**Kick-off: remote arm for the hazardous-materials crews**

Our crews open unknown containers and sort contaminated samples by hand. We need a teleoperated master-slave manipulator. A powered right arm on a pedestal copies, joint for joint, a sensing sleeve on a stand that the operator wears on his own right arm. We will build two sets a year. Crews service them on site with hand tools.

**The arm**
- Lift 2 kg anywhere within reach; at least 850 mm from shoulder to fingertips.
- Shoulder 900 to 1,200 mm above the floor.
- Bend at least 75° at the shoulder, 90° at the elbow and 60° at the wrist, all commanded from the sleeve.
- Turn at 45°/s at the shoulder and 90°/s at the wrist.
- Grip objects up to 80 mm with 50 N, close within 2 s, and keep hold when power fails.
- With power lost or a cable pulled, the hand may sink, but no faster than 0.25 m/s.
- Foot within a 700 mm circle, on concrete that may be drilled.

**The operator**
- Shoulder joint 1,320 to 1,470 mm above where he stands; upper arm up to 330 mm girth, forearm up to 300 mm.
- No more than 5 kg of sleeve.
- A stop under his free hand that bears 200 N.
- He weighs 60 kg or more. He may be pushed, or push against the end of the sleeve's travel, with 150 N; the station must neither tip nor break.

**The console (existing)**
- 48 V, 400 W, eight servo channels. Each compares two 0 to 10 V position signals and drives one motor.
- Two 26-way inlets for the arm and one 14-way for the operator's station, 2 A a pin.
- It shorts the motors 0.2 s after a stop.

The whole set, without console, may weigh 120 kg. It works indoors, dry, at 5 to 35 °C.

# The design

**What the arm has to hold up**

Eight channels allow seven joints and a grip, as many as a human arm needs. I number the joints J1 to J7 from the shoulder.

J1 is loaded most when the arm beyond J2 stands out sideways and level. The payload gives 2 × 9.81 × 0.807 m = 16 N·m. The arm's own weight, estimated at 10.7 kg centred 0.31 m out, adds 32. That makes 48 N·m. The same sum at J3, with the elbow bent, gives about 26 N·m.

**Bending without hinges**

A hinged sleeve needs its pivots in line with the operator's joints. At the shoulder, that point lies inside his body. Hinges on the powered arm would also put motors beside the joints and flex the wires across them.

Instead, both arms are chains of tubes joined by seven ring bearings. Three are tilted, by 42°, 50° and 35°; turning one bends the arm. The other four turn about the tubes' centreline: three steer the bends, and the last turns the hand. The operator's arm passes through the rings.

Each ring turns ±170°. A 45° elbow ring would then bend 89.6° and just miss 90°. The 50° ring gives 99.5°, the shoulder 84° and the wrist 70°. Every sleeve ring has the same tilt as its powered one, so the console only has to match angles.

J6 is the exception. The sleeve's wrist ring lies on the forearm, and the operator can turn it only about 90°, which would bend J6 by 48°. J6's board therefore scales its potentiometer's signal down by 1.4 about its middle, and the console's limits for J6 are scaled with it. J6 then turns 90 × 1.4 = 126° and bends 2 × asin(sin 35° × sin 63°) = 61°.

**One drive, two gears, three motors**

A spur train of 160:1 has backlash and no free centre. I use cup-type strain wave gears on hollow shafts. Size 20 is rated at 40 N·m and would fail at J1's 48, so J1 and J2 take size 25 (67 N·m) and the rest size 20.

At 65% efficiency, J1 asks 48 / (160 × 0.65) = 0.46 N·m of its motor. The 60 mm motor gives 0.45, so the shoulder takes the 70 mm one with 0.6. J3 and J4 have the 60 mm motor. At J3's 26 N·m it loses 6 W as heat, where the 46 mm one would lose 17, and there are no fans. That one serves J5 to J7.

At 45°/s the shoulder motor generates 126 rad/s × 0.26 = 33 V. The peak current of 3 A through 3.4 Ω adds 10, which leaves 5 of the 48 V.

**Keeping gear and bearing true**

A four-point thin-section bearing carries each link. At J1 the arm, straight and level, brings 2 × 9.81 × 0.919 m = 18 N·m of payload and about 46 of its own weight. That is a couple of 64 / 0.146 = 0.44 kN across a 10.3 kN bearing. Its races are clamped between turned aluminium rings, faced so that 0.05 mm is open before the screws draw them shut.

A chain of pilots would add up its errors between bearing and gear. The circular spline and gear housing therefore have 0.2 mm of play, are set by dial gauge, and are then pinned. The wave generator floats on a bronze Oldham ring.

**Shells for two sets a year**

The eight blue tubes all differ, and they swell round the tilted rings. Milling them from solid would waste most of the block, and sheet would need formed gores and long welds. I sand cast them in A356 with a 3.4 mm wall, then bore and face only the ends. Six M3 screws hold each end; one stands off its even place, so a tube goes on one way.

The sleeve's tubes are sintered in PA12, which needs no moulds and keeps them light.

**When the power goes**

A holding brake would be the simple answer. But a drive is 85 mm long with its plugs, and J5 and J6 are 95 mm apart; a 15 mm brake doesn't fit there. J1 would have room for one, but I build all seven drives to one pattern and accept that the arm sinks. A relay on each joint's board drops out and puts 11.2 Ω across the motor.

If gear friction helps nothing, J1's 48 N·m is 0.3 N·m at the motor, or 1.15 A. Through 14.6 Ω that is 17 V, or 0.4 rad/s at the joint and 0.33 m/s at the grip. Once the console shorts the motor, it falls to 0.08 m/s. The arm is parked hanging.

**A hand that stays shut**

Two parallel fingers ride on links worked by a crosshead. A ball screw would need less torque but would run back without current. A 3/16-40 Acme screw has a lead angle of 2.6°, well under its friction angle of about 8°, so it locks.

The screw pulls 650 N. Through the 14.5 mm crank and 70 mm links, that is 650 × 14.5 / (2 × 70) = 67 N at the pads before friction.

**The sleeve round a man's arm**

An upper arm of 330 mm, with 5% for a flexed muscle and 3 mm for a shirt, asks 350 mm. The biceps ring's bore of 117.45 mm gives 369. A 300 mm forearm asks 318. Its straight ring gives 349 mm; the slanted one leaves at most 111 × cos 35° = 91 mm across the arm.

Potentiometers lie round the rims, so the bores stay free. A tooth and a lug end each joint's travel. The trigger turns its own potentiometer, and a three-position switch in the handle must be held half in for the arm to follow.

**Two stands bolted down**

The pedestal's three levelling screws lie at 290 mm radius, so the nearest tipping line is 145 mm from the column. Some 50 kg of pedestal resists with 71 N·m; the loaded arm, bent sideways, asks about 50, which leaves too little for a knock. Ballast would use up the mass limit, so three floor anchors hold it.

The 101.6 mm column is sized for stiffness: the straight, loaded arm's 107 N·m (23 from the payload, about 84 from its own weight) turns its top 0.4 mrad, or 0.5 mm at the hand.

The operator's stand is screwed to a 790 × 750 mm plywood board, and he stands on it. His weight alone would be thin ballast. A 150 N push asks 230 N·m, and a 60 kg man who stands upright in the sleeve gives about 280 together with the board and stand. The 50 left over would be gone once he staggered 50 / 589 N = 85 mm toward the board's edge.

Four M10 floor anchors therefore hold the board at its corners, with their nuts sunk below its face. Even with nobody on it, the two far ones hold that push with 230 / (2 × 0.715 m) = 161 N each.

**Wires through the middle**

The harness runs through each hollow shaft in a liner of 8 mm bore, which turns with the joint's output and not with the motor. The thickest bundle there is 5.9 mm. Loops take up the twist, so there are no slip rings. J1 peaks at 3 A and has two pins a pole.

The sleeve's loom loops outside from ring to ring.

**Building and servicing**

Each drive is built and dialled on the bench. The arm then goes together outward from the drum: plug in a drive, push it home, fit its screws, add the next tube. For service a drive is drawn 60 mm out and unplugged. The sleeve parts at every bearing with five screws.

**Against the brief**

- 2 kg payload: met on estimated weights; J1 48 of 60 N·m, J3 26 of 30.
- Reach: met from J1, 943 mm with the jaws wide open. From J2, where the shoulder bends, it is 831 mm and misses 850; if the crews measure from there, the tubes must grow by 19 mm. Shoulder height: met, 1,041 mm.
- Bends: shoulder (84°) and elbow (99.5°) met by the travel of both arms; with an operator inside, to be tried. Wrist met on paper with little in hand: 61° when the operator turns his ring 90°, though not quite in his direction. Whether he reaches the 90° has to be tried, as a 60° bend takes 87°.
- Speeds: met on paper, 45 and 90°/s, except over the last 10° before each limit, where commands are slowed to 20°/s, and whenever the limiter named below holds the draw at 8 A.
- Grip: 90 mm opening and 1.7 s closing met; holds without current. Force to be tested, about 60 N after friction.
- Sinking: **missed on paper with a cable pulled**, 0.33 m/s from J1 alone. In place of its resistor, each board must short its motor at once, with the current held to that motor's peak and without any supply. J1 would then sink at little over 0.08 m/s. The circuit that does this, and what the other joints add, have to be worked out. After a stop or a power failure the resistor brakes alone for 0.2 s, so the same speed threatens there until the boards are changed. Once the console shorts the motors, if it still does so without power, to be tested with all joints sinking together.
- Console: pins met. All seven joints at rated torque and speed would take about 405 W, and more at their peaks, so the draw is to be tested. A limiter in the console's limit circuit slows all seven joints' commands together once the 48 V rail gives 8 A, or 384 W; throttling the rail itself could let a loaded arm sag. The brief lists no such circuit; if the console has none, one must be added.
- Operator's height: met, 1,296 to 1,496 mm above the board. Girths: met at the straight upper-arm and forearm rings; the slanted rings, the cuff, 269 mm round, and the crooks between the rings are to be tried on.
- Sleeve: about 4 kg, to be weighed.
- Stop's 200 N: met in the rail, at 74 MPa; the bought plastic box is to be tested.
- 150 N push: tipping met on paper, 161 N on each of two floor anchors without any help from his weight, if this floor may be drilled too, which is still to be asked. Strength isn't shown: the loads on the yoke's inserts, stop lugs and bonds have to be worked out, then tested.
- Foot: met, 610 mm.
- Mass: met on estimated weights, about 109 of 120 kg.
- Temperature: to be tested; the motors have no fans.
- Hand tools: met for exchanging drives. Re-dialling a gear is bench work.
- Unknown containers: open. The motors' brushes spark, so the crews have to say whether vapours may be flammable; if so, the drives and the gripper need explosion protection.

Other trade-offs are mine too. There is no force feedback. The sleeve's length adjusts by only 7 mm above the elbow and 18.5 mm below. The gears' peaks of 80 and 45 N·m exceed their rated torque for up to 5 s; unless the maker allows such peaks, the current limits must come down. Felt drag, the 0.01 mm pilots and thin edges in three castings need checking on the first set. Set side by side, the operator's board lies within the arm's reach; for work it must stand outside it. Its anchors belong where even his outstretched arm stays out of the hand's 0.25 + 0.94 = 1.2 m round the column, plus its load.

**Too fast a fall**

The joint boards in the model that follows still have the resistor. Until the short that replaces it is worked out, the arm can't be released.

design.py (build123d, millimetres) builds the pieces and their assembly, and ends with product, the parts list, where each made piece names the folder of its shop programs. Its other words: bodies: what moves as one, the first standing still; joins: how the copies of a body hold; joints: a tree, each at 0 in the pose drawn; stops: copies that meet at the end of a range; loops: pins that close a linkage; couples: gears, screws, belts and cables; springs: their two ends; cables: drawn only; order: each copy with the way it comes from, and how far; show: about six seconds of the product at work; yearly: how many are made in a year; spec: the ratings, loads, sizes and flows of such a product; drives: what moves each axis; tools: tool points with their payload; tolerances: datums, sizes and fits that matter, by piece. Part 1 of 4:

FILE: design.py
import functools
import math
from dataclasses import dataclass, replace

from build123d import *


# ---------------------------------------------------------------- both arms
TILTS = (0, 42, 0, 50, 0, 35, 0, 0)  # of the seven ring bearings and the hand's seat, from the straight arm's centreline
LIMIT = 170  # each way from straight
RACE = 6.35  # width and depth of every ring bearing
LIP = 2  # how far a shoulder covers a race
SLIP = 0.04  # play of a spigot in its seat
PILOT = 0.01  # least play of a pilot that centres a race or a gear, H6 on h6
TRUE_RUNNING = 0.025  # of one such pilot to the next in its piece
BONDED = 0.02  # play of a bearing that is bonded in its seat
CENTRING = 0.2  # play in which a circular spline or gear housing is set true to the ring bearing, before it is pinned
TUBE_PLAY = 0.12  # of a ring in its tube
TIGHT = 0.02  # interference of a pressed dowel or bearing
BREAK = 0.4  # chamfer of turned edges
PITCH = {2.5: 0.45, 3: 0.5, 4: 0.7, 5: 0.8, 6: 1, 8: 1.25, 10: 1.5}
CLEAR = {2.5: 2.9, 3: 3.4, 4: 4.5, 5: 5.5, 6: 6.6, 8: 9}
SUNK_HEAD = 2.24  # ISO 10642 head, in diameters
HEAD_RELIEF = 8.8  # drilled over a countersink that lies below the skin

# ---------------------------------------------------------------- pedestal
FOOT_D, FOOT_T = 610, 15.88
COLUMN_D, COLUMN_WALL, COLUMN_TOP = 101.6, 3.175, 939
COLUMN_LENGTH = COLUMN_TOP - 2 * FOOT_T  # between the foot and a head of the same plate
GUSSET_REACH, GUSSET_H, GUSSET_T, GUSSET_TOE, GUSSET_TURN = 295, 142, 6.35, 3, 51
JACK_R, JACK_TURN, JACK_LENGTH = 290, 68, 40
ANCHOR_R, ANCHOR_TURN, ANCHOR_HOLE = 180, 100, 12  # three M10 floor anchors hold the levelled foot down
CAP_D, CAP_T = 104, 16
MOUNT_BACK, MOUNT_W, MOUNT_T, MOUNT_CORNER = 72, 84, 32, 10
MOUNT_Z = COLUMN_TOP + CAP_T
MOUNT_SCREWS = (52, 44)  # along and across
MOUNT_BOLT_Z, MOUNT_BOLT_PITCH = 21, 20  # four M8 through the drum's end plate
PLAQUE_D, PLAQUE_T, PLAQUE_Z, PLAQUE_TURN = 142, 0.61, 712, -85
SOCKET_PITCH, SOCKET_DROP, SOCKET_SPREAD, SOCKET_SHANK, PLUG_NOSE, TRUNK_D = 1, 42, 15, 16, 7, 10
CLIP_X, CLIP_T, CLIP_BEND = 0, 1.2, 1
CLIP_LEGS = 2 * CLIP_T + 0.2


@dataclass(frozen=True)
class Clip:
    """A nylon P-clip: what it grips, its width, its screw, and how far that stands from the middle of the loop."""

    d: float
    width: float
    thread: float
    reach: float


@dataclass(frozen=True)
class Connector:
    """A keyed circular socket, and the plug that screws into it."""

    name: str
    thread: float
    plug_d: float
    plug_thread: float
    plug_length: float
    ways: int


TRUNK, FLOOR = Connector("Trunk", 16, 18, 12, 46, 26), Connector("Floor cable", 22, 26, 18, 56, 14)
TRUNK_CLIP = Clip(TRUNK_D, 10, 4, 13)
TRUNK_TIE_Z = 865  # where both trunks are tied to the column

# ---------------------------------------------------------------- powered arm
ARM_YAW, ARM_RISE, ARM_Z = 186, 8, 1041
DRUM_START, DRUM_LENGTH = 110, 139
LENGTHS = (112, 114, 107, 135, 95, 98, 98)  # from each bearing to the next
GIRTHS = (176, 173, 130, 158, 110, 132, 110, 86)  # outside diameter at each seam
POSE = (48, 105, -13, 92, -119, 79, 50)  # of each joint, from straight
SHELL_WALL = 3.4
SKIN_ROWS, SKIN_ANGLES = 10, range(0, 181, 15)  # of the lofted skin
SHELL_SWELL, SLEEVE_SWELL = (24, 0.15), (10, 0.28)  # how far the skin runs straight from a ring, and how tightly it then turns
HOLLOW_RUN = 10  # how far a tube's hollow follows a ring's axis before it turns with the skin
SEAM, RING_GAP, RING_FLANGE = 1.5, 0.3, 2.5  # half the gap between two tubes, and between their rings
NEAR_SEAT, FAR_SEAT, SEAT_STEP, SEAT_LEAD = 14, 10.5, 1.8, 0.5  # depth of a tube's seats from the seam
SHELL_SCREW_Z, SHELL_GRIP, SHELL_SCREW_ANGLES = 6.5, 3.5, (36, 90, 150, 210, 270, 330)  # the odd one clocks the tube
END_PLATE_T, END_PLATE_BACK = 10, 2.5

# A powered joint
RACE_Z = 1.6
RACE_TOP = RACE_Z + RACE
HUB_TOP, HUB_WALL, WEB_Z, WEB_CORNER, SPIGOT_END = 4.4, 7.2, -3.5, 3.7, -10
OUTER_TOP, BRACKET_FLANGE, BRACKET_WALL, BRACKET_WEB = 9.6, 2.5, 2.4, 4.5
CLAMP_GAP = 0.05  # bracket and carrier are faced to suit their race; the screws nip it, and then draw the faces shut
CARRIER_TOP, CARRIER_WEB, SPLINE_RIM, RIM_SINK, MOTOR_WALL = 11, 8, 2.5, 1.4, 5.5
UNDER_SPLINE = 0.3  # screw heads lie so far below a circular spline's seat
BOLT_EDGE, BOLT_TURN, ODD_HOLE = 3.5, 15, 4
STOP_PIN, STOP_PIN_LENGTH, STOP_EDGE, STOP_GROOVE, STOP_DEPTH = 4, 16, 3.1, 4.6, 3.9
OVERTRAVEL, TRACK_ANGLE = 1.5, 355  # from the electrical limit to the stop pin's buffer; the potentiometers read on beyond it
BUFFER_D, BUFFER_LENGTH, BUFFER_T = 4.5, 3.2, 3  # of 90 Shore A; it bulges into the top of the groove
CENTRING_PIN, SPLINE_PIN_LENGTH, SPLINE_PIN_DEPTH, SPLINE_PIN_TURN = 3, 12, 4.5, 45
# Motor and gear
SHAFT_BORE, ROTOR_SEAT, SHAFT_COLLAR, SHAFT_END = 11, 18, 21, 18.2
BEARING_LIP, LIP_T = 21.8, 1.3
FRONT_BEARING, REAR_BEARING = -11, -36
WASHER_T, WASHER_W, WASHER_PLAY, WASHER_ROOM, WASHER_HIGH = 0.3, 1.6, 0.4, 1.2, 2.1  # the wave washer behind a rear bearing
STACK_FRONT, STACK, ROTOR_FRONT, BRUSH_END, STATOR_RIM = -14, 12, -13, -30, 1.2
BELL_SEAT, BELL_FLANGE, BELL_BOSS, BELL_HUB, BOARD_Z = -33, 2.5, 5.6, 13.5, -39.5
HUB_FLANGE_D, HUB_FLANGE_T, HUB_PILOT, HUB_FLATS, HUB_END, SET_SCREW_Z = 30, 4, 23, 21, 15.5, 13
GENERATOR_WEB, GENERATOR_PIN, GENERATOR_PIN_R = 6, 3, 14.3
OLDHAM_D, OLDHAM_T, OLDHAM_FLOAT, OLDHAM_PLAY = 35, 3, 0.2, 0.06  # the wave generator floats so far each way on its hub
HUB_CLIP_Z = GENERATOR_WEB + OLDHAM_T + 0.15
CLAMP_T, CUP_GAP, HOUSING_FLANGE, RATIO = 3, 1.2, 3.5, 160
FELT_BORE, FELT_D, FELT_T, FELT_SEAT = 9.7, 15, 4, 21.5  # the grease seal grips the liner, and is squeezed between the clamp ring and the shaft's end
LINER_D, LINER_BORE, LINER_KEY = 10, 8, 3.4
LINER_PIN, LINER_PIN_LENGTH, LINER_PIN_DROP, LINER_PIN_TURN = 2, 12, 2.1, 22.5
BOARD_D, BOARD_T, BOARD_BORE, BOARD_PCD, BOARD_HOLE, BOARD_TURN = 50, 1.6, 13, 40, 2.7, 30
POT_D, POT_T, POT_ROTOR = 21, 5, 12.4
LINER_END = BOARD_Z - BOARD_T - POT_T
PLUG_R, PLUG_H, HARNESS_PLUG_TURN, MOTOR_PLUG_TURN = 15.5, 8, 90, 190  # JST PH, 9 and 4 ways
MOTOR_LEAD_TURN, MOTOR_LEAD_HOLE, BUSH_WALL = 246, 4, 0.5
COUPLER_TURN, COUPLER_SCREW_Z = 180, -24  # where a drive's coupler is clipped to its carrier
MOTOR_WIRE, SIGNAL_WIRE, BUNDLED = 1.07, 0.84, 1.16  # AWG 24 and AWG 28 over their PTFE, and how much a loose bundle is wider than its wires
LEAD_BEND, SIDE_BY_SIDE = 3.1, 0.1  # a lead's least radius, in diameters, and the gap between two leads


@dataclass(frozen=True)
class Bearing:
    """A sealed ball bearing."""

    name: str
    code: int
    bore: float
    od: float
    width: float
    shoulder: float  # outside of the inner ring
    grams: float

    @property
    def journal(self):
        return (self.bore + TIGHT / 2) / 2

    @property
    def seat(self):
        return (self.od + BONDED) / 2

    @property
    def washer_bore(self):
        return self.od - WASHER_PLAY - 2 * WASHER_W


@dataclass(frozen=True)
class Circlip:
    """DIN 471: its shaft, the groove's diameter and width, and its own thickness and greatest breadth."""

    name: str
    d: float
    groove: float
    slot: float
    t: float
    breadth: float
    grams: float

    def notch(self, r, z):
        """The groove's corners, in a half section that rises along a shaft of radius r."""
        return [(r, z, 0), (self.groove / 2, z), (self.groove / 2, z + self.slot), (r, z + self.slot, 0)]


@dataclass(frozen=True)
class Motor:
    """A frameless brushed torque motor, wound for the 48 V rail."""

    name: str
    d: float
    air_gap_d: float
    lead_r: float  # where its lead leaves the brush ring
    torque: float  # N m, continuous
    constant: float  # N m an ampere
    ohms: float
    grams: tuple  # stator and rotor


@dataclass(frozen=True)
class Coupler:
    """A keyed in-line plug and socket, at which the harness parts behind each drive."""

    name: str
    ways: int
    length: float
    clip: Clip


@dataclass(frozen=True)
class Gear:
    """A cup-type strain wave set, with the housing that goes with it."""

    size: int
    od: float  # circular spline
    width: float
    pcd: float
    screws: int
    thread: float
    cup: float  # length beyond the circular spline
    pitch_d: float
    boss: float  # flexspline's output boss
    boss_t: float
    bore: float
    boss_pcd: float
    boss_thread: float
    housing_d: float
    floor: float

    @property
    def cup_end(self):
        return self.width + self.cup

    @property
    def top(self):
        return self.cup_end + self.floor

    @property
    def flange_z(self):
        return self.width + self.thread + 0.8 + BRACKET_WEB

    @property
    def flange_pcd(self):
        return self.housing_d + 10


@dataclass(frozen=True)
class Drive:
    """One size of powered joint: its ring bearing, the spigot for the tubes, where the gear sits, and its motor."""

    name: str
    bore: float
    spigot: float
    gear: Gear
    gear_z: float
    screws: int
    motor: Motor
    coupler: Coupler

    @property
    def inner(self):
        return self.bore / 2

    @property
    def outer(self):
        return self.bore / 2 + RACE


SHAFT_BEARING = Bearing("Shaft", 6802, 15, 24, 5, 17.9, 7)
SHAFT_CLIP, HUB_CLIP = Circlip("Shaft", 15, 14.3, 1.1, 1, 2.2, 0.7), Circlip("Hub", HUB_PILOT, 22, 1.3, 1.2, 2.9, 1.6)
LARGE = Gear(25, 85, 10, 75, 12, 4, 21.8, 63.5, 40, 5.3, 20, 30, 5, 70, 7.7)
SMALL = Gear(20, 70, 7.5, 62, 6, 3, 21.3, 50.8, 32, 4.3, 16, 24, 4, 57.5, 6.7)
LARGE_MOTOR = Motor("Large", 70, 50, 27, 0.6, 0.26, 3.4, (150, 120))
MEDIUM_MOTOR = Motor("Medium", 60, 43, 26.5, 0.45, 0.2, 4, (115, 88))
SMALL_MOTOR = Motor("Small", 46, 32, 18, 0.3, 0.125, 4.3, (75, 45))
LARGE_COUPLER, SMALL_COUPLER = Coupler("Large", 39, 28, Clip(11, 8, 3, 10.5)), Coupler("Small", 16, 24, Clip(8, 8, 3, 9))
SHOULDER = Drive("Shoulder", 139.7, 166, LARGE, -1, 12, LARGE_MOTOR, LARGE_COUPLER)
ELBOW = Drive("Elbow", 120.65, 149, SMALL, 1, 6, MEDIUM_MOTOR, LARGE_COUPLER)
MIDDLE = Drive("Middle", 88.9, 120, SMALL, CARRIER_TOP, 6, SMALL_MOTOR, SMALL_COUPLER)
SLIM = Drive("Slim", 76.2, 103, SMALL, CARRIER_TOP, 6, SMALL_MOTOR, SMALL_COUPLER)
UPPER_ARM = replace(MIDDLE, motor=MEDIUM_MOTOR, coupler=LARGE_COUPLER)  # the wrist's rings round the elbow's motor
DRIVES = (SHOULDER, SHOULDER, UPPER_ARM, ELBOW, SLIM, MIDDLE, SLIM)
RATINGS = ((60, 80, 45), (60, 80, 45), (30, 45, 60), (30, 45, 60), (20, 30, 90), (10, 20, 90), (10, 20, 90))  # N m, peak, degrees a second
PAYLOAD = 2
WRIST_GAIN = 1.4  # J6 turns so many times as far as the sleeve's wrist ring

# ---------------------------------------------------------------- gripper, from the last seam
PALM_SPIGOT, PALM_FACE, PALM_BACK, PALM_RIM, PALM_BORE = 79, 3, -8.5, 5, 14
BRIDGE_TOP, BUSH_LENGTH = 10.5, 8  # the bridge between the knuckles holds the bush that guides the lead screw's stem
KNUCKLE_X, KNUCKLE_W, KNUCKLE_TOP, KNUCKLE_CORNER, KNUCKLE_ROUND = (13, 41.5), 28.6, 35, 5, 4
PIVOT_X, PIVOT_Z, PIVOT_SPACING, PIVOT_PIN, PIN_LENGTH, RUNNING = 21, 26, 13, 5, 35, 0.03
LINK_LENGTH, LINK_W, LINK_T = 70, 9, 3.04
CRANK, CRANK_LEAD, CRANK_PIN, CRANK_SLOT = 14.5, 6.5, 4, (14.2, 15.7)
FINGER_LENGTH, FINGER_ROOT, FINGER_TIP, PAD_T, PAD_LENGTH = 95, 12, 7, 1.5, 54
JAW_OFFSET, JAW_GAP, JAW_MAX = LINK_W / 2 + PAD_T, 54, 90
CROSSHEAD_W, CROSSHEAD_Z, TONGUE_W, TONGUE_T, ROD_SOCKET = 23, (-10, 5), 9, 4, 3
SENSOR_Y, SENSOR_D, SENSOR_LENGTH, SENSOR_NOSE, SENSOR_ROD = 29.5, 9.5, 32, 8, 36
# A wrist motor turns the nut of a lead screw. Its lead angle of 2.6 degrees locks it
THRUST_BEARING, TAIL_BEARING = Bearing("Thrust", 6903, 17, 30, 7, 21.2, 18), Bearing("Tail", 6803, 17, 26, 5, 19.9, 8)
SCREW_D, SCREW_LEAD, SCREW_LENGTH, STEM_D, STEM_LENGTH, STEM_THREAD = 4.76, 0.635, 49, 8, 22, 10  # 3/16-40 Acme
NUT_D, NUT_LENGTH, NUT_FRONT, QUILL_MOUTH, QUILL_NOSE = 14, 16, -11, 10, 2.6
QUILL_CLIP, QUILL_CLIP_Z = Circlip("Quill", THRUST_BEARING.bore, 16.2, 1.1, 1, 2.3, 0.8), FRONT_BEARING + THRUST_BEARING.width
CUP_WALL, CUP_FLANGE, CUP_SCREW_R, CUP_HUB, CUP_CLIP_R, CUP_CLIP_TURN = 1.4, 3, 29.5, 14.5, 19.5, 180

# ---------------------------------------------------------------- sleeve
SLEEVE_AT, SLEEVE_YAW, SLEEVE_RISE = (-706, 667, 1434), 192, 3
SLEEVE_LENGTHS = (92, 123, 100, 124, 72, 70, 0)
SLEEVE_BORES = (177.8, 152.4, 120.65, 152.4, 114.3, 114.3, 88.9)
SLEEVE_POSE = (51, 101, -4, 83, -63, 65, -86)
SLEEVE_RINGS = {177.8: "Scye", 152.4: "Slant", 120.65: "Biceps", 114.3: "Arm", 88.9: "Cuff"}
SLEEVE_WALL, BAND, BAND_BACK, BAND_FRONT, BOND = 2.4, 10, -14.5, 6, 0.2
SLEEVE_RACE_TOP, TRACK_W, SLEEVE_RING_WALL, SOCKET_END, REBATE_END = 4, 3, 1.6, 13, 9.5
SLEEVE_RACE_Z = SLEEVE_RACE_TOP - RACE
TRACK_Z = SLEEVE_RACE_Z - TRACK_W
SPIGOT_TIP, SPIGOT_R = -6.4, (1.8, RACE - 0.05)  # an aluminium spigot ends clear of the track; its radii, from the bearing's bore
TUBE_LIP, SEAL_SEAT, SEAL_T = (-0.4, 1.6), -7.55, 3  # a tube's lip lines the spigot, and carries the felt that shuts the potentiometer in
LEAD_POCKET, LEAD_POCKET_R, LEAD_POCKET_Z = 17, 2.9, -9.6  # in a spigot, behind the socket
TRACK_TAGS, TRACK_TAGS_AT, TRACK_LEAD_D = (1.1, 2.4, 3), (4.7, 5), 1.3  # the track's three solder tags stand back into that pocket
BAND_SCREW_Z, BAND_SINK = -10, 0.2
TIP_RELIEF = 0.5  # in a tube's lip, under each ring screw's tip
BAND_SCREW_ANGLES = (30, 85, 140, 240, 295)  # from the socket; none lies in the crook of a slanted ring, where no key would reach it
TOOTH_R, TOOTH_TOP, REBATE_R, LUG_R, STOP_RING_T = (6.7, 9.2), 9, 5.8, 9.7, 3.04  # radii from the bearing's bore
STOP_TAB_W, STOP_TAB_R = 5, 0.6  # keys the stop ring to its tube
STOP_RING_Z, STOP_HALF = REBATE_END - STOP_RING_T, (180 - LIMIT) / 2  # tooth and lug share the turn that the joint can't make
ARMPIT_X, YOKE_IN_BED, ELBOW_IN_BED = 64, Rot(0, 50, 0), Rot(0, 0, 45)  # to fit the powder bed
ADJUSTERS = {2: "Biceps adjuster ring", 4: "Adjuster ring"}  # and the bearing that each lies above
ADJUSTER_W, ADJUSTER_WALL, ADJUSTER_PLAY, ADJUSTER_SPIGOT = 24.5, 2.4, 0.4, 20
BEAD_Z, BEAD_W, BEAD_H, BEAD_SLOPE, ADJUSTER_SHOULDER = -23, 9, 1.8, 3, 0.7
ADJUSTER_SCREW_Z, ADJUSTER_STEP, INSERT_WALL = -33, 7, 4.2
POST_TURNS, POST_Z, SLEEVE_LEAD_D = (240, 170, 45, 30, 15, 145, 105), -7.5, 3  # where each ring has its socket
BOOT_TURNS = (0, 0, 0, 80, 0, 0, 0)  # at the elbow the loom passes beside the tube's swell
POST_THREAD, POST_PITCH, POST_SHANK, POST_FLANGE, POST_NOSE = 5, 0.5, 3.2, (7, 1.5), 5.5  # M5 circular connector
TEE_NUT, TEE_H, TEE_D, TEE_LENGTH = (6.5, 6.5), 12, 5.5, 12
YOKE_WIDE, YOKE_NARROW, YOKE_PAD, YOKE_INSERTS, YOKE_INSERT_Z = -50, -20, (80, 108), (14, 60), -30

# Pistol grip: x toward the thumb, z forward from the last bearing
GRIP_RING_END, STRAP_X, STRAP_T, STRAP_W, STRAP_END, STRAP_SCREW = 21, -49.6, 4.76, 24, 95, (15.4, 6)
HANDLE_HALF, HANDLE_ROUND, HEAD_X = 12, 3, 44
HANDLE_OUTLINE = ((STRAP_X, 46, 3.5), (-14, 63, 40), (5, 66, 40), (46, 78, 60), (89, 84, 17), (78, 150, 13), (52, 140, 12), (45, 116, 10), (19, 113, 20), (6, 107, 12), (-10, 109, 14), (-29, 97, 25), (STRAP_X, STRAP_END, 3.5))
HANDLE_SCREWS, HANDLE_FEET = ((-28, 76), (24, 91)), (60, 83)
HANDLE_STEP = 11.5  # a second set of holes in the strap brings the handle nearer for a shorter forearm
SWITCH_AT, SWITCH_BODY, SWITCH_PLAY, SWITCH_CORNER = (4, 92), (16, 20, 10), 0.2, 2  # the enabling switch, under the middle finger
SWITCH_KEY, SWITCH_TOP, SWITCH_TRAVEL, SWITCH_LEAD_Y, SWITCH_GROOVE = (11, 9.4), 112, 3, 85, (2.6, 0.9)
GEAR_MODULE, POT_TEETH, TRIGGER_TEETH, SECTOR_TEETH, SECTOR_HUB = 0.5, 22, 110, 13, 15  # the trigger's gear is a sector
GEAR_W, GEAR_Y, GEAR_LEAN, BACKLASH = 4, 2.3, 7, 0.03  # each gear gives so much backlash
POT_AXLE = (70, 97)
GEAR_CENTRES = GEAR_MODULE * (POT_TEETH + TRIGGER_TEETH) / 2
TRIGGER_AXLE = (POT_AXLE[0] - GEAR_CENTRES * math.sin(math.radians(GEAR_LEAN)), POT_AXLE[1] + GEAR_CENTRES * math.cos(math.radians(GEAR_LEAN)))
TRIGGER_T, TRIGGER_BOSS, BOSS_FLAT, TRIGGER_PULL, AXLE_D = 4, 10, 1, 15, 4
TRIGGER_PIN, TRIGGER_STOP_R, TRIGGER_STOP_TURN = 3, 18, 220
SECTOR_TURN = GEAR_LEAN - 90 - 2.5 * 360 / TRIGGER_TEETH  # its middle tooth meshes at half the pull
GRIP_POT_D, GRIP_POT_DEPTH = 41, 13
GRIP_POT_BUSH, GRIP_POT_NOSE, GRIP_POT_SHAFT, GRIP_POT_LENGTH, GRIP_POT_FLAT = 10, 7, 6, 20, (1.5, 10)
GRIP_POT_PANEL, GRIP_POT_NUT, GRIP_POT_NUT_Z, GRIP_POT_TAB = 4, 12, 2, -13.5
TRIGGER_OUTLINE = ((8, 8, 7), (-30, 8, 25), (-50, 21, 1.5), (-52, 16, 2), (-37, -2, 4), (-24, -2, 2), (-17, -18, 4), (-6, -21, 4), (8, -7, 7))
SPRING_X, SPRING_Z, SPRING_D, SPRING_WIRE, SPRING_FREE = -30, (-32, -0.5), 5, 0.55, 36  # from the trigger's axle
SPRING_POCKET = SPRING_D / 2 + 0.3

# ---------------------------------------------------------------- sleeve stand
BOARD_AT, PLY = (-628, 665), (790, 750, 38)
BOARD_ANCHORS, ANCHOR_SINK = (720, 680), (32, 16)  # four M10 floor anchors hold the board, with their nuts and washers sunk in it
STAND_D, STAND_WALL, STAND_TOP = 76.2, 3.175, 1500
STAND_FOOT, STAND_FOOT_T, STAND_GUSSET_H, STAND_GUSSET_T, STAND_SCREWS = (480, 290), 6.35, 160, 4.76, (440, 120)
STAND_ARM_T, STAND_ARM_TIP, STAND_ARM_END = 9.53, 42, 15
STAND_REACH, STAND_ARM_TURN = 188, 20  # from the yoke's pad back to the column, which stands clear of the operator's back
COLLAR_D, COLLAR_WALL, COLLAR_LENGTH, COLLAR_DROP, COLLAR_EDGE = 88.9, 6, 150, 190, 20  # it slides on the column
HEIGHT_STEP, HEIGHT_STEPS, HEIGHT_HOLE = 25, 4, 8.5  # each way, to suit the operator
RAIL_Z, RAIL_LEFT, RAIL_FORWARD = 950, 200, 300  # a rail comes round the operator's left hip, and holds the stop button before him, under his free hand
RAIL_D, RAIL_WALL, RAIL_BEND, RAIL_START, RAIL_HOLE, RAIL_TIES = 24, 2.5, 72, 28, 24.5, (100, 130)  # a tie on each leg
BUTTON_BOX, BUTTON_WALL, BUTTON_SCREWS = (68, 27, 53), 2.5, (40, 54)
RAIL_END = RAIL_FORWARD + BUTTON_BOX[0] / 2
BUTTON_COLLAR, BUTTON_STEM, BUTTON_HEAD, BUTTON_TOP, BUTTON_TRAVEL, BUTTON_GLAND = (29.5, 11), 18, (40, 19), 92, 5, (15, 20)
TAB_Z, TAB_LENGTH, TAB_W, FLOOR_CABLE_D = 330, 40, 36, 16
TIE_HEIGHTS, TIE_W, TIE_T, TIE_HEAD = (450, 660, 850, 1080), 3.6, 1.2, (6.4, 6.2, 4.6)
STAND_FOOT_Z = PLY[2] + STAND_FOOT_T


# ================================================================ sections and holes
def polar(r, angle):
    return r * math.cos(math.radians(angle)), r * math.sin(math.radians(angle))


def broken(corners, edge=BREAK):
    """A half section (r, z), counter-clockwise, with its outside corners chamfered; a third number is that corner's own chamfer."""
    out = []
    for before, here, after in zip(corners[-1:] + corners[:-1], corners, corners[1:] + corners[:1]):
        p, back, on = Vector(here[:2]), Vector(before[:2]) - Vector(here[:2]), Vector(after[:2]) - Vector(here[:2])
        size = here[2] if len(here) > 2 else min(edge, back.length / 4, on.length / 4)
        square = abs(back.normalized().dot(on.normalized())) < 0.1
        cut = (p + back.normalized() * size, p + on.normalized() * size) if size and here[0] and square and on.cross(back).Z > 0 else (p,)
        out += [(round(v.X, 4), round(v.Y, 4)) for v in cut]
    return out


def half_section(points):
    with BuildSketch(Plane.XZ) as section:
        with BuildLine():
            Polyline(*points, close=True)
        make_face()
    return section.sketch


def rounded_outline(corners, plane=Plane.XY):
    """A closed outline from corners (x, y, radius)."""
    with BuildSketch(plane) as outline:
        with BuildLine():
            Polyline(*(c[:2] for c in corners), close=True)
        make_face()
        for x, y, r in corners:
            if r:
                fillet(outline.vertices().sort_by_distance((x, y, 0))[0], r)
    return outline.sketch


def arc_slot(r, width, start, sweep, z):
    with BuildSketch(Plane.XY.offset(z)) as slot:
        with BuildLine(mode=Mode.PRIVATE) as middle:
            CenterArc((0, 0), r, start, sweep)
        SlotArc(middle.edges()[0], width)
    return slot.sketch


@dataclass(frozen=True)
class Holes:
    """Like holes. Each place lies at a mouth, with z pointing out of the metal."""

    places: tuple
    d: float
    depth: float
    blind: bool = False
    thread: float = 0
    thread_depth: float = 0
    sink: float = 0  # countersink's diameter
    counter: tuple = ()  # counterbore's diameter and depth
    reamed: bool = False
    above: float = 0  # metal that stands higher than the mouth
    relieved: bool = False
    pitch: float = 0

    def cutter(self):
        r, end = self.d / 2, -self.depth - (0 if self.blind else 0.5)
        mouth = self.sink or (self.counter[0] if self.counter else self.thread or self.d)
        wall = [(0, self.above + 0.1), (mouth / 2, self.above + 0.1)]
        if self.relieved:
            wall = [(0, self.above), (HEAD_RELIEF / 2, self.above), (HEAD_RELIEF / 2, 0.3 * (HEAD_RELIEF - mouth))]
        if self.sink:
            wall += [(mouth / 2, 0), (r, r - mouth / 2)]
        elif self.counter:
            wall += [(mouth / 2, -self.counter[1]), (r, -self.counter[1])]
        elif self.thread and self.blind:
            wall += [(mouth / 2, -self.thread_depth), (r, -self.thread_depth)]
        elif self.thread:
            r = self.thread / 2
        with BuildPart() as tool:
            revolve(half_section([*wall, (r, end), (0, end - 0.6 * r * self.blind)]), Axis.Z)
        return tool.part


def tapped(places, size, depth, blind=False, pitch=None):
    pitch = pitch or PITCH[size]
    return Holes(places, round(size - pitch + 0.01, 1), depth + 3 * pitch * blind, blind, size, depth, pitch=pitch)


def clearance(places, size, depth, **more):
    return Holes(places, CLEAR[size], depth, **more)


def countersunk(places, size, depth, above=0):
    return Holes(places, CLEAR[size], depth, sink=SUNK_HEAD * size, above=above, relieved=above > 0)


def drill(*sets):
    for holes in sets:
        cutter = holes.cutter()
        with Locations(*holes.places):
            add(cutter, mode=Mode.SUBTRACT)


DOWN = Rot(180, 0, 0)


def on_face(points, z, side=1):
    return tuple(Pos(x, y, z) * (Rot() if side > 0 else DOWN) for x, y in points)


def bolt_circle(r, count, z, turn=0, odd=0, side=1):
    """With odd, the first hole stands off its even place, so that the pieces go together one way only."""
    return on_face([polar(r, turn + 360 * k / count + odd * (k == 0)) for k in range(count)], z, side)


def rectangle(size, at=(0, 0)):
    return [(at[0] + i * size[0] / 2, at[1] + k * size[1] / 2) for i in (1, -1) for k in (1, -1)]


def radial(r, z, angles=SHELL_SCREW_ANGLES, frame=Rot()):
    return tuple(frame * Rot(0, 0, a) * Pos(r, 0, z) * Rot(0, 90, 0) for a in angles)


def facing(point, way):
    return Location(Plane(point, z_dir=way))


# ================================================================ the tubes' skin
@dataclass(frozen=True)
class Mouth:
    """A tube's end: the bearing's frame, and along its axis the skin's edge, the end of the bore, and the radii of skin and bore."""

    frame: Location
    edge: float
    collar: float
    outside: float
    bore: float
    ledge: float  # from the bore to the hollow behind it
    swell: tuple
    flare: bool = True  # on its short side the skin leaves the ring straight for the other end
    run: float = HOLLOW_RUN

    def ring(self, r, z, angle):
        return (self.frame * Pos(*polar(r, angle), z)).position

    @property
    def inward(self):
        return (self.ring(0, self.collar, 0) - self.ring(0, self.edge, 0)).normalized()

    def seat(self, start=0):
        return rod(self.bore, start, self.collar, self.frame)


def skin_line(near, far, angle):
    """The six control points of one line along the skin. It swells round a slanted ring on the long side, and runs straight on the short side."""
    ends = []
    for mouth, other in ((near, far), (far, near)):
        edge = mouth.ring(mouth.outside, mouth.edge, angle)
        chord, out = other.ring(other.outside, other.edge, angle) - edge, mouth.ring(mouth.outside + 1, mouth.edge, angle) - edge
        lean = math.atan2(chord.dot(out), chord.dot(mouth.inward))
        lean = (lean + math.hypot(lean, 0.12)) / 2 * mouth.flare
        way = mouth.inward * math.cos(lean) + out * math.sin(lean)
        lead, tight = mouth.swell
        reach = chord.length * (0.4 - tight * way.cross(chord.normalized()).length)
        ends.append((edge, edge + way * (lead * math.tanh(chord.length / 3.6 / lead)), edge + way * reach))
    return (*ends[0], *ends[1][::-1])


def bezier(line, steps):
    weights = [[math.comb(5, k) * (n / steps) ** k * (1 - n / steps) ** (5 - k) for k in range(6)] for n in range(steps + 1)]
    return [Vector(*(sum(w * v for w, v in zip(row, axis)) for axis in zip(*line))) for row in weights]


def room_line(near, far, wall, angle):
    """Points one wall inside the skin, where they lie clear of the collars; toward each collar the wall thickens."""
    fine, beside = (bezier(skin_line(near, far, a), 60) for a in (angle, angle + 0.1))
    normals = [(b - p).cross(fine[min(k + 1, 60)] - fine[max(k - 1, 0)]).normalized() for k, (p, b) in enumerate(zip(fine, beside))]
    first, last = (m.ring(m.bore - m.ledge, m.collar, angle) for m in (near, far))

    def abreast(point):
        gaps = [(point - p).length for p in fine]
        weights = [math.exp(4 * (min(gaps) - gap)) for gap in gaps]
        return sum(k * w for k, w in enumerate(weights)) / sum(weights)

    def under(at):
        k = min(int(at), 59)
        return (fine[k] - normals[k] * wall) * (k + 1 - at) + (fine[k + 1] - normals[k + 1] * wall) * (at - k)

    start, end, fade = abreast(first), abreast(last), 1 + (last - first).length / 25
    return [under(start + (end - start) * t) + (first - under(start) + near.inward * (near.run * t)) * (1 - t) ** fade + (last - under(end) + far.inward * (far.run - far.run * t)) * t**fade
            for t in (n / SKIN_ROWS for n in range(SKIN_ROWS + 1))]


def lofted(lines):
    """The lines cover one half; the other is its mirror image. Each section is three arcs."""
    wires, turn = [], math.radians(SKIN_ANGLES.step)
    for half in zip(*lines):
        row = [*half, *(Vector(p.X, -p.Y, p.Z) for p in half[-2:0:-1])]
        count, third = len(row), len(row) // 3
        ways = [(row[(k + 1) % count] - row[k - 1]) * (turn / math.sin(turn) / 2) for k in range(count)]
        wires.append(Wire([Edge.make_spline([row[n % count] for n in range(k, k + third + 1)], [ways[k], ways[(k + third) % count]], parameters=list(range(third + 1)), scale=False)
                           for k in range(0, count, third)]))
    return Solid.make_loft(wires)


def skin(near, far):
    return lofted([bezier(skin_line(near, far, angle), SKIN_ROWS) for angle in SKIN_ANGLES])


def room(near, far, wall):
    return lofted([room_line(near, far, wall, angle) for angle in SKIN_ANGLES])


def rod(r, z0, z1, frame=Rot()):
    return frame * Solid.make_cylinder(r, abs(z1 - z0), Plane.XY.offset(min(z0, z1)))


# ================================================================ pedestal
def foot_holes():
    return [tapped(bolt_circle(JACK_R, 3, FOOT_T, JACK_TURN), 10, FOOT_T), Holes(bolt_circle(ANCHOR_R, 3, FOOT_T, ANCHOR_TURN), ANCHOR_HOLE, FOOT_T)]


def make_foot():
    with BuildPart() as foot:
        with BuildSketch():
            Circle(FOOT_D / 2)
        extrude(amount=FOOT_T)
        drill(*foot_holes())
    return foot.part


def gusset_corners(reach, height):
    return [(0, 0), (reach, 0), (reach, GUSSET_TOE), (GUSSET_TOE, height), (0, height)]


def flat_piece(corners, thickness):
    with BuildPart() as piece:
        with BuildSketch():
            Polygon(*corners, align=None)
        extrude(amount=thickness)
    return piece.part


def make_gusset():
    return flat_piece(gusset_corners(GUSSET_REACH - COLUMN_D / 2, GUSSET_H), GUSSET_T)


def upright_tube(d, wall, length, holes=()):
    with BuildPart() as tube:
        with BuildSketch():
            Circle(d / 2)
            Circle(d / 2 - wall, mode=Mode.SUBTRACT)
        extrude(amount=length)
        drill(*holes)
    return tube.part


def make_column():
    return upright_tube(COLUMN_D, COLUMN_WALL, COLUMN_LENGTH)


def column_head_holes():
    return [tapped(on_face(rectangle(MOUNT_SCREWS), FOOT_T), 8, FOOT_T)]


def make_column_head():
    with BuildPart() as head:
        with BuildSketch():
            Circle(COLUMN_D / 2)
        extrude(amount=FOOT_T)
        drill(*column_head_holes())
    return head.part


def turned(section, holes=()):
    with BuildPart() as piece:
        revolve(half_section(section), Axis.Z)
        drill(*holes)
    return piece.part


def cap_section():
    return broken([(0, 0), (CAP_D / 2, 0), (CAP_D / 2, CAP_T, 1), (0, CAP_T)])


def cap_holes():
    return [clearance(on_face(rectangle(MOUNT_SCREWS), CAP_T), 8, CAP_T)]


def make_cap():
    return turned(cap_section(), cap_holes())


MOUNT_FRONT = DRUM_START - END_PLATE_BACK
MOUNT_BOLT_Y = [(k - 1.5) * MOUNT_BOLT_PITCH for k in range(4)]


def mount_holes():
    bolts = tuple(facing((MOUNT_FRONT, y, MOUNT_BOLT_Z), (1, 0, 0)) for y in MOUNT_BOLT_Y)
    clips = on_face([(CLIP_X, side * (SOCKET_SPREAD + TRUNK_CLIP.reach)) for side in (1, -1)], MOUNT_T)
    return [clearance(on_face(rectangle(MOUNT_SCREWS), MOUNT_T), 8, MOUNT_T, counter=(14, 9)), tapped(clips, TRUNK_CLIP.thread, 7, blind=True), tapped(bolts, 8, 20, blind=True)]


def make_shoulder_mount():
    half = MOUNT_W / 2
    with BuildPart() as mount:
        extrude(rounded_outline([(-MOUNT_BACK, -half, MOUNT_CORNER), (MOUNT_FRONT, -half, 2), (MOUNT_FRONT, half, 2), (-MOUNT_BACK, half, MOUNT_CORNER)]), amount=MOUNT_T)
        drill(*mount_holes())
    return mount.part


def make_column_plate():
    """A round plate rolled to the column, about z, facing +x."""
    r, slices = COLUMN_D / 2, []
    for k in range(-14, 15):
        along, high = polar(PLAQUE_D / 2, 90 - 6.2 * k)
        turn = Rot(0, 0, math.degrees(along / (r + PLAQUE_T / 2)))
        slices.append(turn * Face(Wire.make_polygon([(r, 0, -high), (r + PLAQUE_T, 0, -high), (r + PLAQUE_T, 0, high), (r, 0, high)])))
    with BuildPart() as plate:
        loft(slices)
    return plate.part


def end_plate_section():
    spigot = (SHOULDER.spigot - TUBE_PLAY) / 2
    return broken([(0, -END_PLATE_BACK), (GIRTHS[0] / 2, -END_PLATE_BACK, 1.5), (GIRTHS[0] / 2, SEAM), (spigot, SEAM), (spigot, END_PLATE_T), (0, END_PLATE_T)])


def end_plate_holes():
    through = END_PLATE_T + END_PLATE_BACK
    bolts = on_face([(ARM_Z - MOUNT_Z - MOUNT_BOLT_Z, y) for y in MOUNT_BOLT_Y], END_PLATE_T)
    sockets = on_face([(SOCKET_DROP, side * SOCKET_SPREAD) for side in (1, -1)], END_PLATE_T)
    return [clearance(bolts, 8, through), tapped(sockets, TRUNK.thread, through, pitch=SOCKET_PITCH), tapped(radial(SHOULDER.spigot / 2, SHELL_SCREW_Z), 3, 6, blind=True)]


def make_drum_end_plate():
    return turned(end_plate_section(), end_plate_holes())


# ================================================================ cast tubes of the powered arm; 0 is the fixed drum
SPIGOTS = (*(d.spigot for d in DRIVES), PALM_SPIGOT)


def shell_mouths(k):
    """In the tube's frame: z along the straight arm, from the middle of its first seam."""
    first, length, tilt = (0, DRUM_LENGTH, -ARM_RISE) if k == 0 else (k - 1, LENGTHS[k - 1], TILTS[k])
    near = Mouth(Rot(0, TILTS[first], 0), SEAM, NEAR_SEAT, GIRTHS[first] / 2, SPIGOTS[first] / 2, SEAT_STEP, SHELL_SWELL, k > 0)
    far = Mouth(Pos(0, 0, length) * Rot(0, tilt, 0), -SEAM, -FAR_SEAT, GIRTHS[k] / 2, SPIGOTS[k] / 2, SEAT_STEP, SHELL_SWELL, k > 0)
    return near, far


def shell_holes(k):
    return [countersunk(radial(m.bore + SHELL_GRIP, math.copysign(SHELL_SCREW_Z, m.edge), frame=m.frame), 3, SHELL_GRIP, above=25) for m in shell_mouths(k)]


def chamfered_seat(m):
    lead = math.copysign(SEAT_LEAD, m.edge)
    with BuildPart(mode=Mode.PRIVATE) as seat:
        revolve(half_section([(0, m.edge - lead), (m.bore + 2 * SEAT_LEAD, m.edge - lead), (m.bore, m.edge + lead), (m.bore, m.collar), (0, m.collar)]), Axis.Z)
    return m.frame * seat.part


def shell(k):
    mouths = shell_mouths(k)
    with BuildPart() as tube:
        add(skin(*mouths))
        add([chamfered_seat(mouth) for mouth in mouths], mode=Mode.SUBTRACT)
        add(room(*mouths, SHELL_WALL), mode=Mode.SUBTRACT)
        drill(*shell_holes(k))
    return tube.part


# ================================================================ powered joint: rings round the bearing
def inner_circle(d, z):
    return bolt_circle(d.inner - BOLT_EDGE, d.screws, z, BOLT_TURN, ODD_HOLE)


def outer_circle(d, z):
    return bolt_circle(d.outer + BOLT_EDGE, d.screws, z, BOLT_TURN, -ODD_HOLE)


def attachment_ring_section(d):
    spigot, flange, hub, seat = (d.spigot - TUBE_PLAY) / 2, d.spigot / 2 + RING_FLANGE, d.inner - HUB_WALL, d.inner - SLIP / 2
    return broken([(hub, WEB_Z), (d.outer - WEB_CORNER, WEB_Z), (d.outer, WEB_Z - WEB_CORNER), (d.outer, SPIGOT_END), (spigot, SPIGOT_END), (spigot, -SEAM), (flange, -SEAM), (flange, -RING_GAP),
                   (d.inner + LIP, -RING_GAP), (d.inner + LIP, RACE_Z), (seat, RACE_Z), (seat, HUB_TOP), (hub, HUB_TOP)])


def attachment_ring_holes(d):
    return [tapped(inner_circle(d, HUB_TOP), 3, HUB_TOP - WEB_Z), tapped(radial(d.spigot / 2, -SHELL_SCREW_Z), 3, d.spigot / 2 - d.outer + WEB_CORNER - 1)]


def groove_end(d):
    """The angle of the stop groove's round ends, in which the buffers lie."""
    return LIMIT + OVERTRAVEL + math.degrees((STOP_PIN / 2 + BUFFER_LENGTH - BUFFER_D / 2) / (d.outer + STOP_EDGE))


def stop_groove(d):
    """The stop pin runs in it."""
    return arc_slot(d.outer + STOP_EDGE, STOP_GROOVE, -groove_end(d), 2 * groove_end(d), -RING_GAP)


def make_stop_buffer():
    """The stop pin meets its flat, at -x."""
    with BuildPart() as buffer:
        with BuildSketch():
            SlotCenterPoint((-BUFFER_LENGTH / 2, 0), (0, 0), BUFFER_D)
            split(bisect_by=Plane.YZ.offset(BUFFER_D / 2 - BUFFER_LENGTH))
        extrude(amount=BUFFER_T)
    return buffer.part


def attachment_ring(d):
    with BuildPart() as ring:
        revolve(half_section(attachment_ring_section(d)), Axis.Z)
        extrude(stop_groove(d), amount=STOP_DEPTH, dir=(0, 0, -1), mode=Mode.SUBTRACT)
        drill(*attachment_ring_holes(d))
    return ring.part


def outer_ring_section(d):
    spigot, flange, seat = (d.spigot - TUBE_PLAY) / 2, d.spigot / 2 + RING_FLANGE, d.outer + PILOT / 2
    return broken([(d.outer - LIP, RING_GAP), (flange, RING_GAP), (flange, SEAM), (spigot, SEAM), (spigot, OUTER_TOP), (seat, OUTER_TOP, 0.3), (seat, RACE_Z), (d.outer - LIP, RACE_Z)])


def stop_pin_at(d, z):
    return on_face([(d.outer + STOP_EDGE, 0)], z)


def outer_ring_holes(d):
    through = OUTER_TOP - RING_GAP
    return [tapped(outer_circle(d, OUTER_TOP), 3, through), Holes(stop_pin_at(d, OUTER_TOP), STOP_PIN - TIGHT, through, reamed=True),
            tapped(radial(d.spigot / 2, SHELL_SCREW_Z), 3, d.spigot / 2 - d.outer)]


def outer_ring(d):
    return turned(outer_ring_section(d), outer_ring_holes(d))


BRACKET_SEAT = OUTER_TOP + CLAMP_GAP + BRACKET_FLANGE


def housing_circle(g, z):
    return bolt_circle(g.flange_pcd / 2, g.screws, z, BOLT_TURN, ODD_HOLE)


def housing_pins(g, z):
    """They are reamed through both pieces, once the flexspline runs true."""
    return bolt_circle(g.flange_pcd / 2, 2, z)


def bracket_section(d):
    g = d.gear
    top, inside, flange = d.gear_z + g.flange_z, d.inner + LIP + 1, d.spigot / 2 - 0.2
    under, outside, pad, bore = top - BRACKET_WEB, inside + BRACKET_WALL, g.flange_pcd / 2 + 4, (g.housing_d + CENTRING) / 2
    roof = [(outside, under + 3, 1), (pad, under + 3), (pad, top)] if d.gear_z < CARRIER_TOP else [(outside, top, 1.5)]
    return broken([(d.outer - LIP, RACE_TOP), (d.outer, RACE_TOP, 0.3), (d.outer, OUTER_TOP + CLAMP_GAP), (flange, OUTER_TOP + CLAMP_GAP), (flange, BRACKET_SEAT, 0.2),
                   (outside, BRACKET_SEAT), *roof, (bore, top), (bore, under), (inside, under), (inside, OUTER_TOP), (d.outer - LIP, OUTER_TOP)])


def bracket_holes(d):
    """The stop pin stands up through the flange, which steadies it and is clocked by it."""
    return [clearance(outer_circle(d, BRACKET_SEAT), 3, BRACKET_FLANGE), tapped(housing_circle(d.gear, d.gear_z + d.gear.flange_z), 3, BRACKET_WEB),
            Holes(stop_pin_at(d, BRACKET_SEAT), STOP_PIN + RUNNING, BRACKET_FLANGE, reamed=True),
            Holes(housing_pins(d.gear, d.gear_z + d.gear.flange_z), CENTRING_PIN - TIGHT, BRACKET_WEB, reamed=True)]


def bracket(d):
    return turned(bracket_section(d), bracket_holes(d))


def spline_circle(g, z):
    return bolt_circle(g.pcd / 2, g.screws, z)

def spline_pins(g, z):
    """They are reamed through both pieces, once the circular spline runs true."""
    return bolt_circle(g.pcd / 2, 2, z, SPLINE_PIN_TURN)


def bell_circle(m, z):
    return bolt_circle((m.d + MOTOR_WALL) / 2, 3, z, 0, ODD_HOLE, side=-1)


def carrier_section(d):
    g, z, b = d.gear, d.gear_z, SHAFT_BEARING
    spline, cup, motor, under, pilot = (g.od + CENTRING) / 2, g.pitch_d / 2 + 1, d.motor.d / 2, HUB_TOP + CLAMP_GAP, d.inner - PILOT / 2
    seat = z + FRONT_BEARING + b.width
    if z < CARRIER_TOP:  # the gear is sunk into the ring
        rim = d.inner - 2 * BOLT_EDGE - 1
        below = [(motor + MOTOR_WALL, z - 4.8), (g.od / 2 + 3, z - 4.8), (g.od / 2 + 3, under)]
        above = [(rim, CARRIER_TOP), (rim, CARRIER_WEB), (spline, CARRIER_WEB)]
    else:
        below = [(motor + MOTOR_WALL, under)]
        above = [(g.od / 2 + 2, z), (g.od / 2 + 2, z + SPLINE_RIM), (spline, z + SPLINE_RIM)]
    return broken([(motor, z + BELL_SEAT), (motor + MOTOR_WALL, z + BELL_SEAT), *below, (pilot, under), (pilot, RACE_TOP), (d.inner + LIP, RACE_TOP), (d.inner + LIP, CARRIER_TOP), *above,
                   (spline, z), (cup, z), (cup, seat + LIP_T), (BEARING_LIP / 2, seat + LIP_T), (BEARING_LIP / 2, seat), (b.seat, seat), (b.seat, z + FRONT_BEARING),
                   (motor - STATOR_RIM, z + FRONT_BEARING), (motor - STATOR_RIM, z + STACK_FRONT), (motor, z + STACK_FRONT)])


def coupler_screw(d):
    """From the circular spline's seat."""
    return radial(d.motor.d / 2 + MOTOR_WALL, COUPLER_SCREW_Z, (COUPLER_TURN,))[0]


def carrier_screw_z(d):
    """In the slimmest joint the heads reach under the circular spline, and are sunk clear of it."""
    covered = d.inner - BOLT_EDGE - 3 * SUNK_HEAD / 2 < d.gear.od / 2
    return CARRIER_TOP - UNDER_SPLINE * covered


def carrier_holes(d):
    g, z = d.gear, d.gear_z
    over_motor = g.pcd < d.motor.d + 2 * MOTOR_WALL  # then the circular spline's holes are blind
    spline = tapped(spline_circle(g, z), g.thread, 1.6 * g.thread + 0.7 if over_motor else z - HUB_TOP - CLAMP_GAP, blind=over_motor)
    pins = Holes(spline_pins(g, z), CENTRING_PIN - TIGHT, SPLINE_PIN_DEPTH + 1 if over_motor else z - HUB_TOP - CLAMP_GAP, blind=over_motor, reamed=True)
    rise = RIM_SINK * (z == CARRIER_TOP)  # there the countersinks run up into the rim round the circular spline
    mouth = carrier_screw_z(d) + rise
    race = clearance(inner_circle(d, mouth), 3, mouth - HUB_TOP - CLAMP_GAP, sink=3 * SUNK_HEAD + 2 * rise, above=rise)
    return [race, spline, pins, tapped(bell_circle(d.motor, z + BELL_SEAT), 2.5, 6.5, blind=True), tapped((Pos(0, 0, z) * coupler_screw(d),), d.coupler.clip.thread, MOTOR_WALL)]


def carrier(d):
    return turned(carrier_section(d), carrier_holes(d))


# ================================================================ powered joint: round the motor and gear, from the circular spline's seat
def output_circle(g, z, side=1):
    return bolt_circle(g.boss_pcd / 2, 8, z, side=side)


def liner_pin(g, r):
    """One pin goes through the gear housing and the clamp ring into the liner, and sets the potentiometer's zero."""
    return radial(r, g.top - LINER_PIN_DROP, (LINER_PIN_TURN,))


def gear_housing_section(g):
    wall, inside, boss, flange, z, seat = g.housing_d / 2, g.pitch_d / 2 + CUP_GAP, g.boss / 2 + 1, g.flange_pcd / 2 + 3.5, g.flange_z, (g.bore - PILOT - TIGHT) / 2
    return broken([(inside, z - 3), (wall, z - 3), (wall, z), (flange, z), (flange, z + HOUSING_FLANGE), (wall, z + HOUSING_FLANGE), (wall, g.cup_end + 2.5, 1.5),
                   (boss, g.cup_end + 2.5), (boss, g.top), (seat, g.top), (seat, g.cup_end), (inside, g.cup_end)])


def gear_housing_holes(g):
    boss = g.boss / 2 + 1
    return [clearance(housing_circle(g, g.flange_z + HOUSING_FLANGE), 3, HOUSING_FLANGE), tapped(output_circle(g, g.top), g.boss_thread, g.floor),
            Holes(housing_pins(g, g.flange_z + HOUSING_FLANGE), CENTRING_PIN, HOUSING_FLANGE, reamed=True), Holes(liner_pin(g, boss), LINER_PIN - TIGHT, boss - g.bore / 2, reamed=True)]


def gear_housing(g):
    return turned(gear_housing_section(g), gear_housing_holes(g))


def clamp_ring_section(g):
    """Its pilot centres the flexspline, and is pressed into the gear housing; the felt seal lies on its nose."""
    face, pilot, seat = g.cup_end - g.boss_t, (g.bore - PILOT) / 2, (LINER_D + SLIP) / 2
    back = face - CLAMP_T
    nose = [(FELT_D / 2 + 1, FELT_SEAT), (FELT_D / 2 + 1, back)] * (back > FELT_SEAT + 0.1)
    return broken([(seat, FELT_SEAT), *nose, (g.boss / 2, back), (g.boss / 2, face), (pilot, face), (pilot, g.top), (seat, g.top)])


def clamp_ring_holes(g):
    return [clearance(output_circle(g, g.cup_end - g.boss_t - CLAMP_T, -1), g.boss_thread, CLAMP_T), Holes(liner_pin(g, g.bore / 2), LINER_PIN + TIGHT, (g.bore - LINER_D) / 2, reamed=True)]


def clamp_ring(g):
    return turned(clamp_ring_section(g), clamp_ring_holes(g))


BELL_BACK, BELL_RIDGE = BELL_SEAT - BELL_FLANGE, (BOARD_PCD + BELL_BOSS + 1) / 2
BELL_FRONT, WASHER_Z = REAR_BEARING + SHAFT_BEARING.width, REAR_BEARING - WASHER_ROOM


def board_circle(z):
    return bolt_circle(BOARD_PCD / 2, 3, z, BOARD_TURN, ODD_HOLE, side=-1)


def end_bell_section(m, back=BELL_BACK):
    """back: how far the rear stands out round the board's bosses. The rear bearing slides in it, against a wave washer."""
    spigot, flange, seat, lip = (m.d - PILOT) / 2, m.d / 2 + MOTOR_WALL, SHAFT_BEARING.seat, SHAFT_BEARING.washer_bore / 2
    ridge = [(BELL_HUB + 1, back), (BELL_RIDGE, back), (BELL_RIDGE, BELL_BACK)] if back < BELL_BACK else [(BELL_HUB, BELL_BACK)]
    rear = [(ridge[0][0], WASHER_Z - LIP_T, 0), *ridge]
    return broken([(lip, WASHER_Z - LIP_T), *rear, (flange, BELL_BACK), (flange, BELL_SEAT), (spigot, BELL_SEAT), (spigot, BELL_FRONT), (seat, BELL_FRONT), (seat, WASHER_Z), (lip, WASHER_Z)])


def lead_at(m):
    return polar(m.lead_r, MOTOR_LEAD_TURN)


def lead_hole(m):
    return Holes(on_face([lead_at(m)], BELL_BACK, -1), MOTOR_LEAD_HOLE, BELL_FRONT - BELL_BACK)


def end_bell_holes(m):
    return [clearance(bell_circle(m, BELL_BACK), 2.5, BELL_FLANGE), tapped(board_circle(BOARD_Z), 2.5, BELL_FRONT - BOARD_Z), lead_hole(m)]


def end_bell(m):
    with BuildPart() as bell:
        revolve(half_section(end_bell_section(m)), Axis.Z)
        with Locations(*board_circle(BELL_BACK)):
            Cylinder(BELL_BOSS / 2, BELL_BACK - BOARD_Z, align=(Align.CENTER, Align.CENTER, Align.MIN))
        drill(*end_bell_holes(m))
    return bell.part


def motor_shaft_section(groove=True):
    r, seat, bore = SHAFT_BEARING.journal, ROTOR_SEAT / 2, SHAFT_BORE / 2
    slot = SHAFT_CLIP.notch(r, HUB_END) * groove
    return broken([(bore, REAR_BEARING), (r, REAR_BEARING), (r, BELL_FRONT), (seat, BELL_FRONT, 0.3), (seat, ROTOR_FRONT), (SHAFT_COLLAR / 2, ROTOR_FRONT),
                   (SHAFT_COLLAR / 2, ROTOR_FRONT + 1.2), (seat, ROTOR_FRONT + 1.2), (seat, FRONT_BEARING), (r, FRONT_BEARING), *slot, (r, SHAFT_END), (bore, SHAFT_END)])


def make_motor_shaft():
    return turned(motor_shaft_section())


SET_SCREW_ANGLES = (120, 240)


def hub_section(groove=True):
    bore, nose, pilot, back = SHAFT_BEARING.journal + PILOT / 2, SHAFT_BEARING.shoulder / 2, HUB_PILOT / 2, FRONT_BEARING + SHAFT_BEARING.width
    return broken([(bore, back), (nose, back, 0.2), (nose, -HUB_FLANGE_T), (HUB_FLANGE_D / 2, -HUB_FLANGE_T), (HUB_FLANGE_D / 2, 0), (pilot, 0), *HUB_CLIP.notch(pilot, HUB_CLIP_Z) * groove,
                   (pilot, HUB_END), (bore, HUB_END, 0.2)])


def hub_holes():
    return [tapped(radial(HUB_PILOT / 2, SET_SCREW_Z, SET_SCREW_ANGLES), 3, (HUB_PILOT - SHAFT_BEARING.bore) / 2)]


HUB_FLATS_Z = GENERATOR_WEB - 0.2


def hub_flats():
    with BuildSketch(Plane.XY.offset(HUB_FLATS_Z)) as flats:
        with PolarLocations(HUB_FLATS / 2, 2):
            Rectangle(8, HUB_PILOT, align=(Align.MIN, Align.CENTER))
    return flats.sketch


def make_generator_hub():
    """Its two flats drive the Oldham ring."""
    with BuildPart() as hub:
        revolve(half_section(hub_section()), Axis.Z)
        extrude(hub_flats(), amount=HUB_END, dir=(0, 0, 1), mode=Mode.SUBTRACT)
        drill(*hub_holes())
    return hub.part


def make_oldham_ring():
    """It slides along y on the hub's flats, and the wave generator's pins slide along x in its slots."""
    travel = OLDHAM_FLOAT + 0.1
    with BuildPart() as slider:
        with BuildSketch():
            Circle(OLDHAM_D / 2)
            with PolarLocations(GENERATOR_PIN_R, 2):
                SlotCenterToCenter(2 * travel, GENERATOR_PIN + OLDHAM_PLAY, mode=Mode.SUBTRACT)
        extrude(amount=OLDHAM_T)
        with BuildSketch() as bore:
            Circle(HUB_PILOT / 2 + travel)
            Rectangle(HUB_FLATS + OLDHAM_PLAY, OLDHAM_D, mode=Mode.INTERSECT)
            fillet(bore.vertices(), 1.5)
        extrude(amount=OLDHAM_T, mode=Mode.SUBTRACT)
    return slider.part


def liner_section(g):
    return broken([(LINER_BORE / 2, LINER_END), (LINER_D / 2, LINER_END), (LINER_D / 2, g.top), (LINER_BORE / 2, g.top)], 0.3)


def liner_holes(g):
    return [Holes(liner_pin(g, LINER_D / 2), LINER_PIN, (LINER_D - LINER_BORE) / 2)]


def wire_liner(g):
    """It turns with the gear housing, keeps the leads off all metal, and drives the potentiometer, whose key is bonded in its notch."""
    with BuildPart() as liner:
        revolve(half_section(liner_section(g)), Axis.Z)
        with Locations((LINER_D / 2, 0, LINER_END)):
            Box(LINER_D / 2, LINER_KEY, 2 * POT_T - 2, mode=Mode.SUBTRACT)
        drill(*liner_holes(g))
    return liner.part


def on_board(at):
    """The board lies face down behind the motor, so its y is the joint's -y."""
    return at[0], -at[1]


def make_joint_board():
    with BuildPart() as board:
        with BuildSketch():
            Circle(BOARD_D / 2)
            Circle(BOARD_BORE / 2, mode=Mode.SUBTRACT)
            with Locations(*(on_board(tuple(screw.position)) for screw in board_circle(0))):
                Circle(BOARD_HOLE / 2, mode=Mode.SUBTRACT)
            with Locations(on_board(lead_at(SMALL_MOTOR))):  # the leads of the larger motors pass outside the board
                Circle(MOTOR_LEAD_HOLE / 2, mode=Mode.SUBTRACT)
        extrude(amount=BOARD_T)
    return board.part


# ================================================================ gripper
def link_angle(gap):
    return math.degrees(math.asin((gap / 2 + JAW_OFFSET - PIVOT_X) / LINK_LENGTH))


def crosshead_z(gap):
    return PIVOT_Z + CRANK * math.tan(math.radians(link_angle(gap) - CRANK_LEAD))


def cross_pins(points, width=KNUCKLE_W):
    return tuple(facing((x, width / 2, z), (0, 1, 0)) for x, z in points)


GRIP_MOTOR_Z = PALM_BACK - FRONT_BEARING  # lifts a joint motor's heights into the palm's


def cup_screws(z, side=-1):
    return bolt_circle(CUP_SCREW_R, 3, z, side=side)
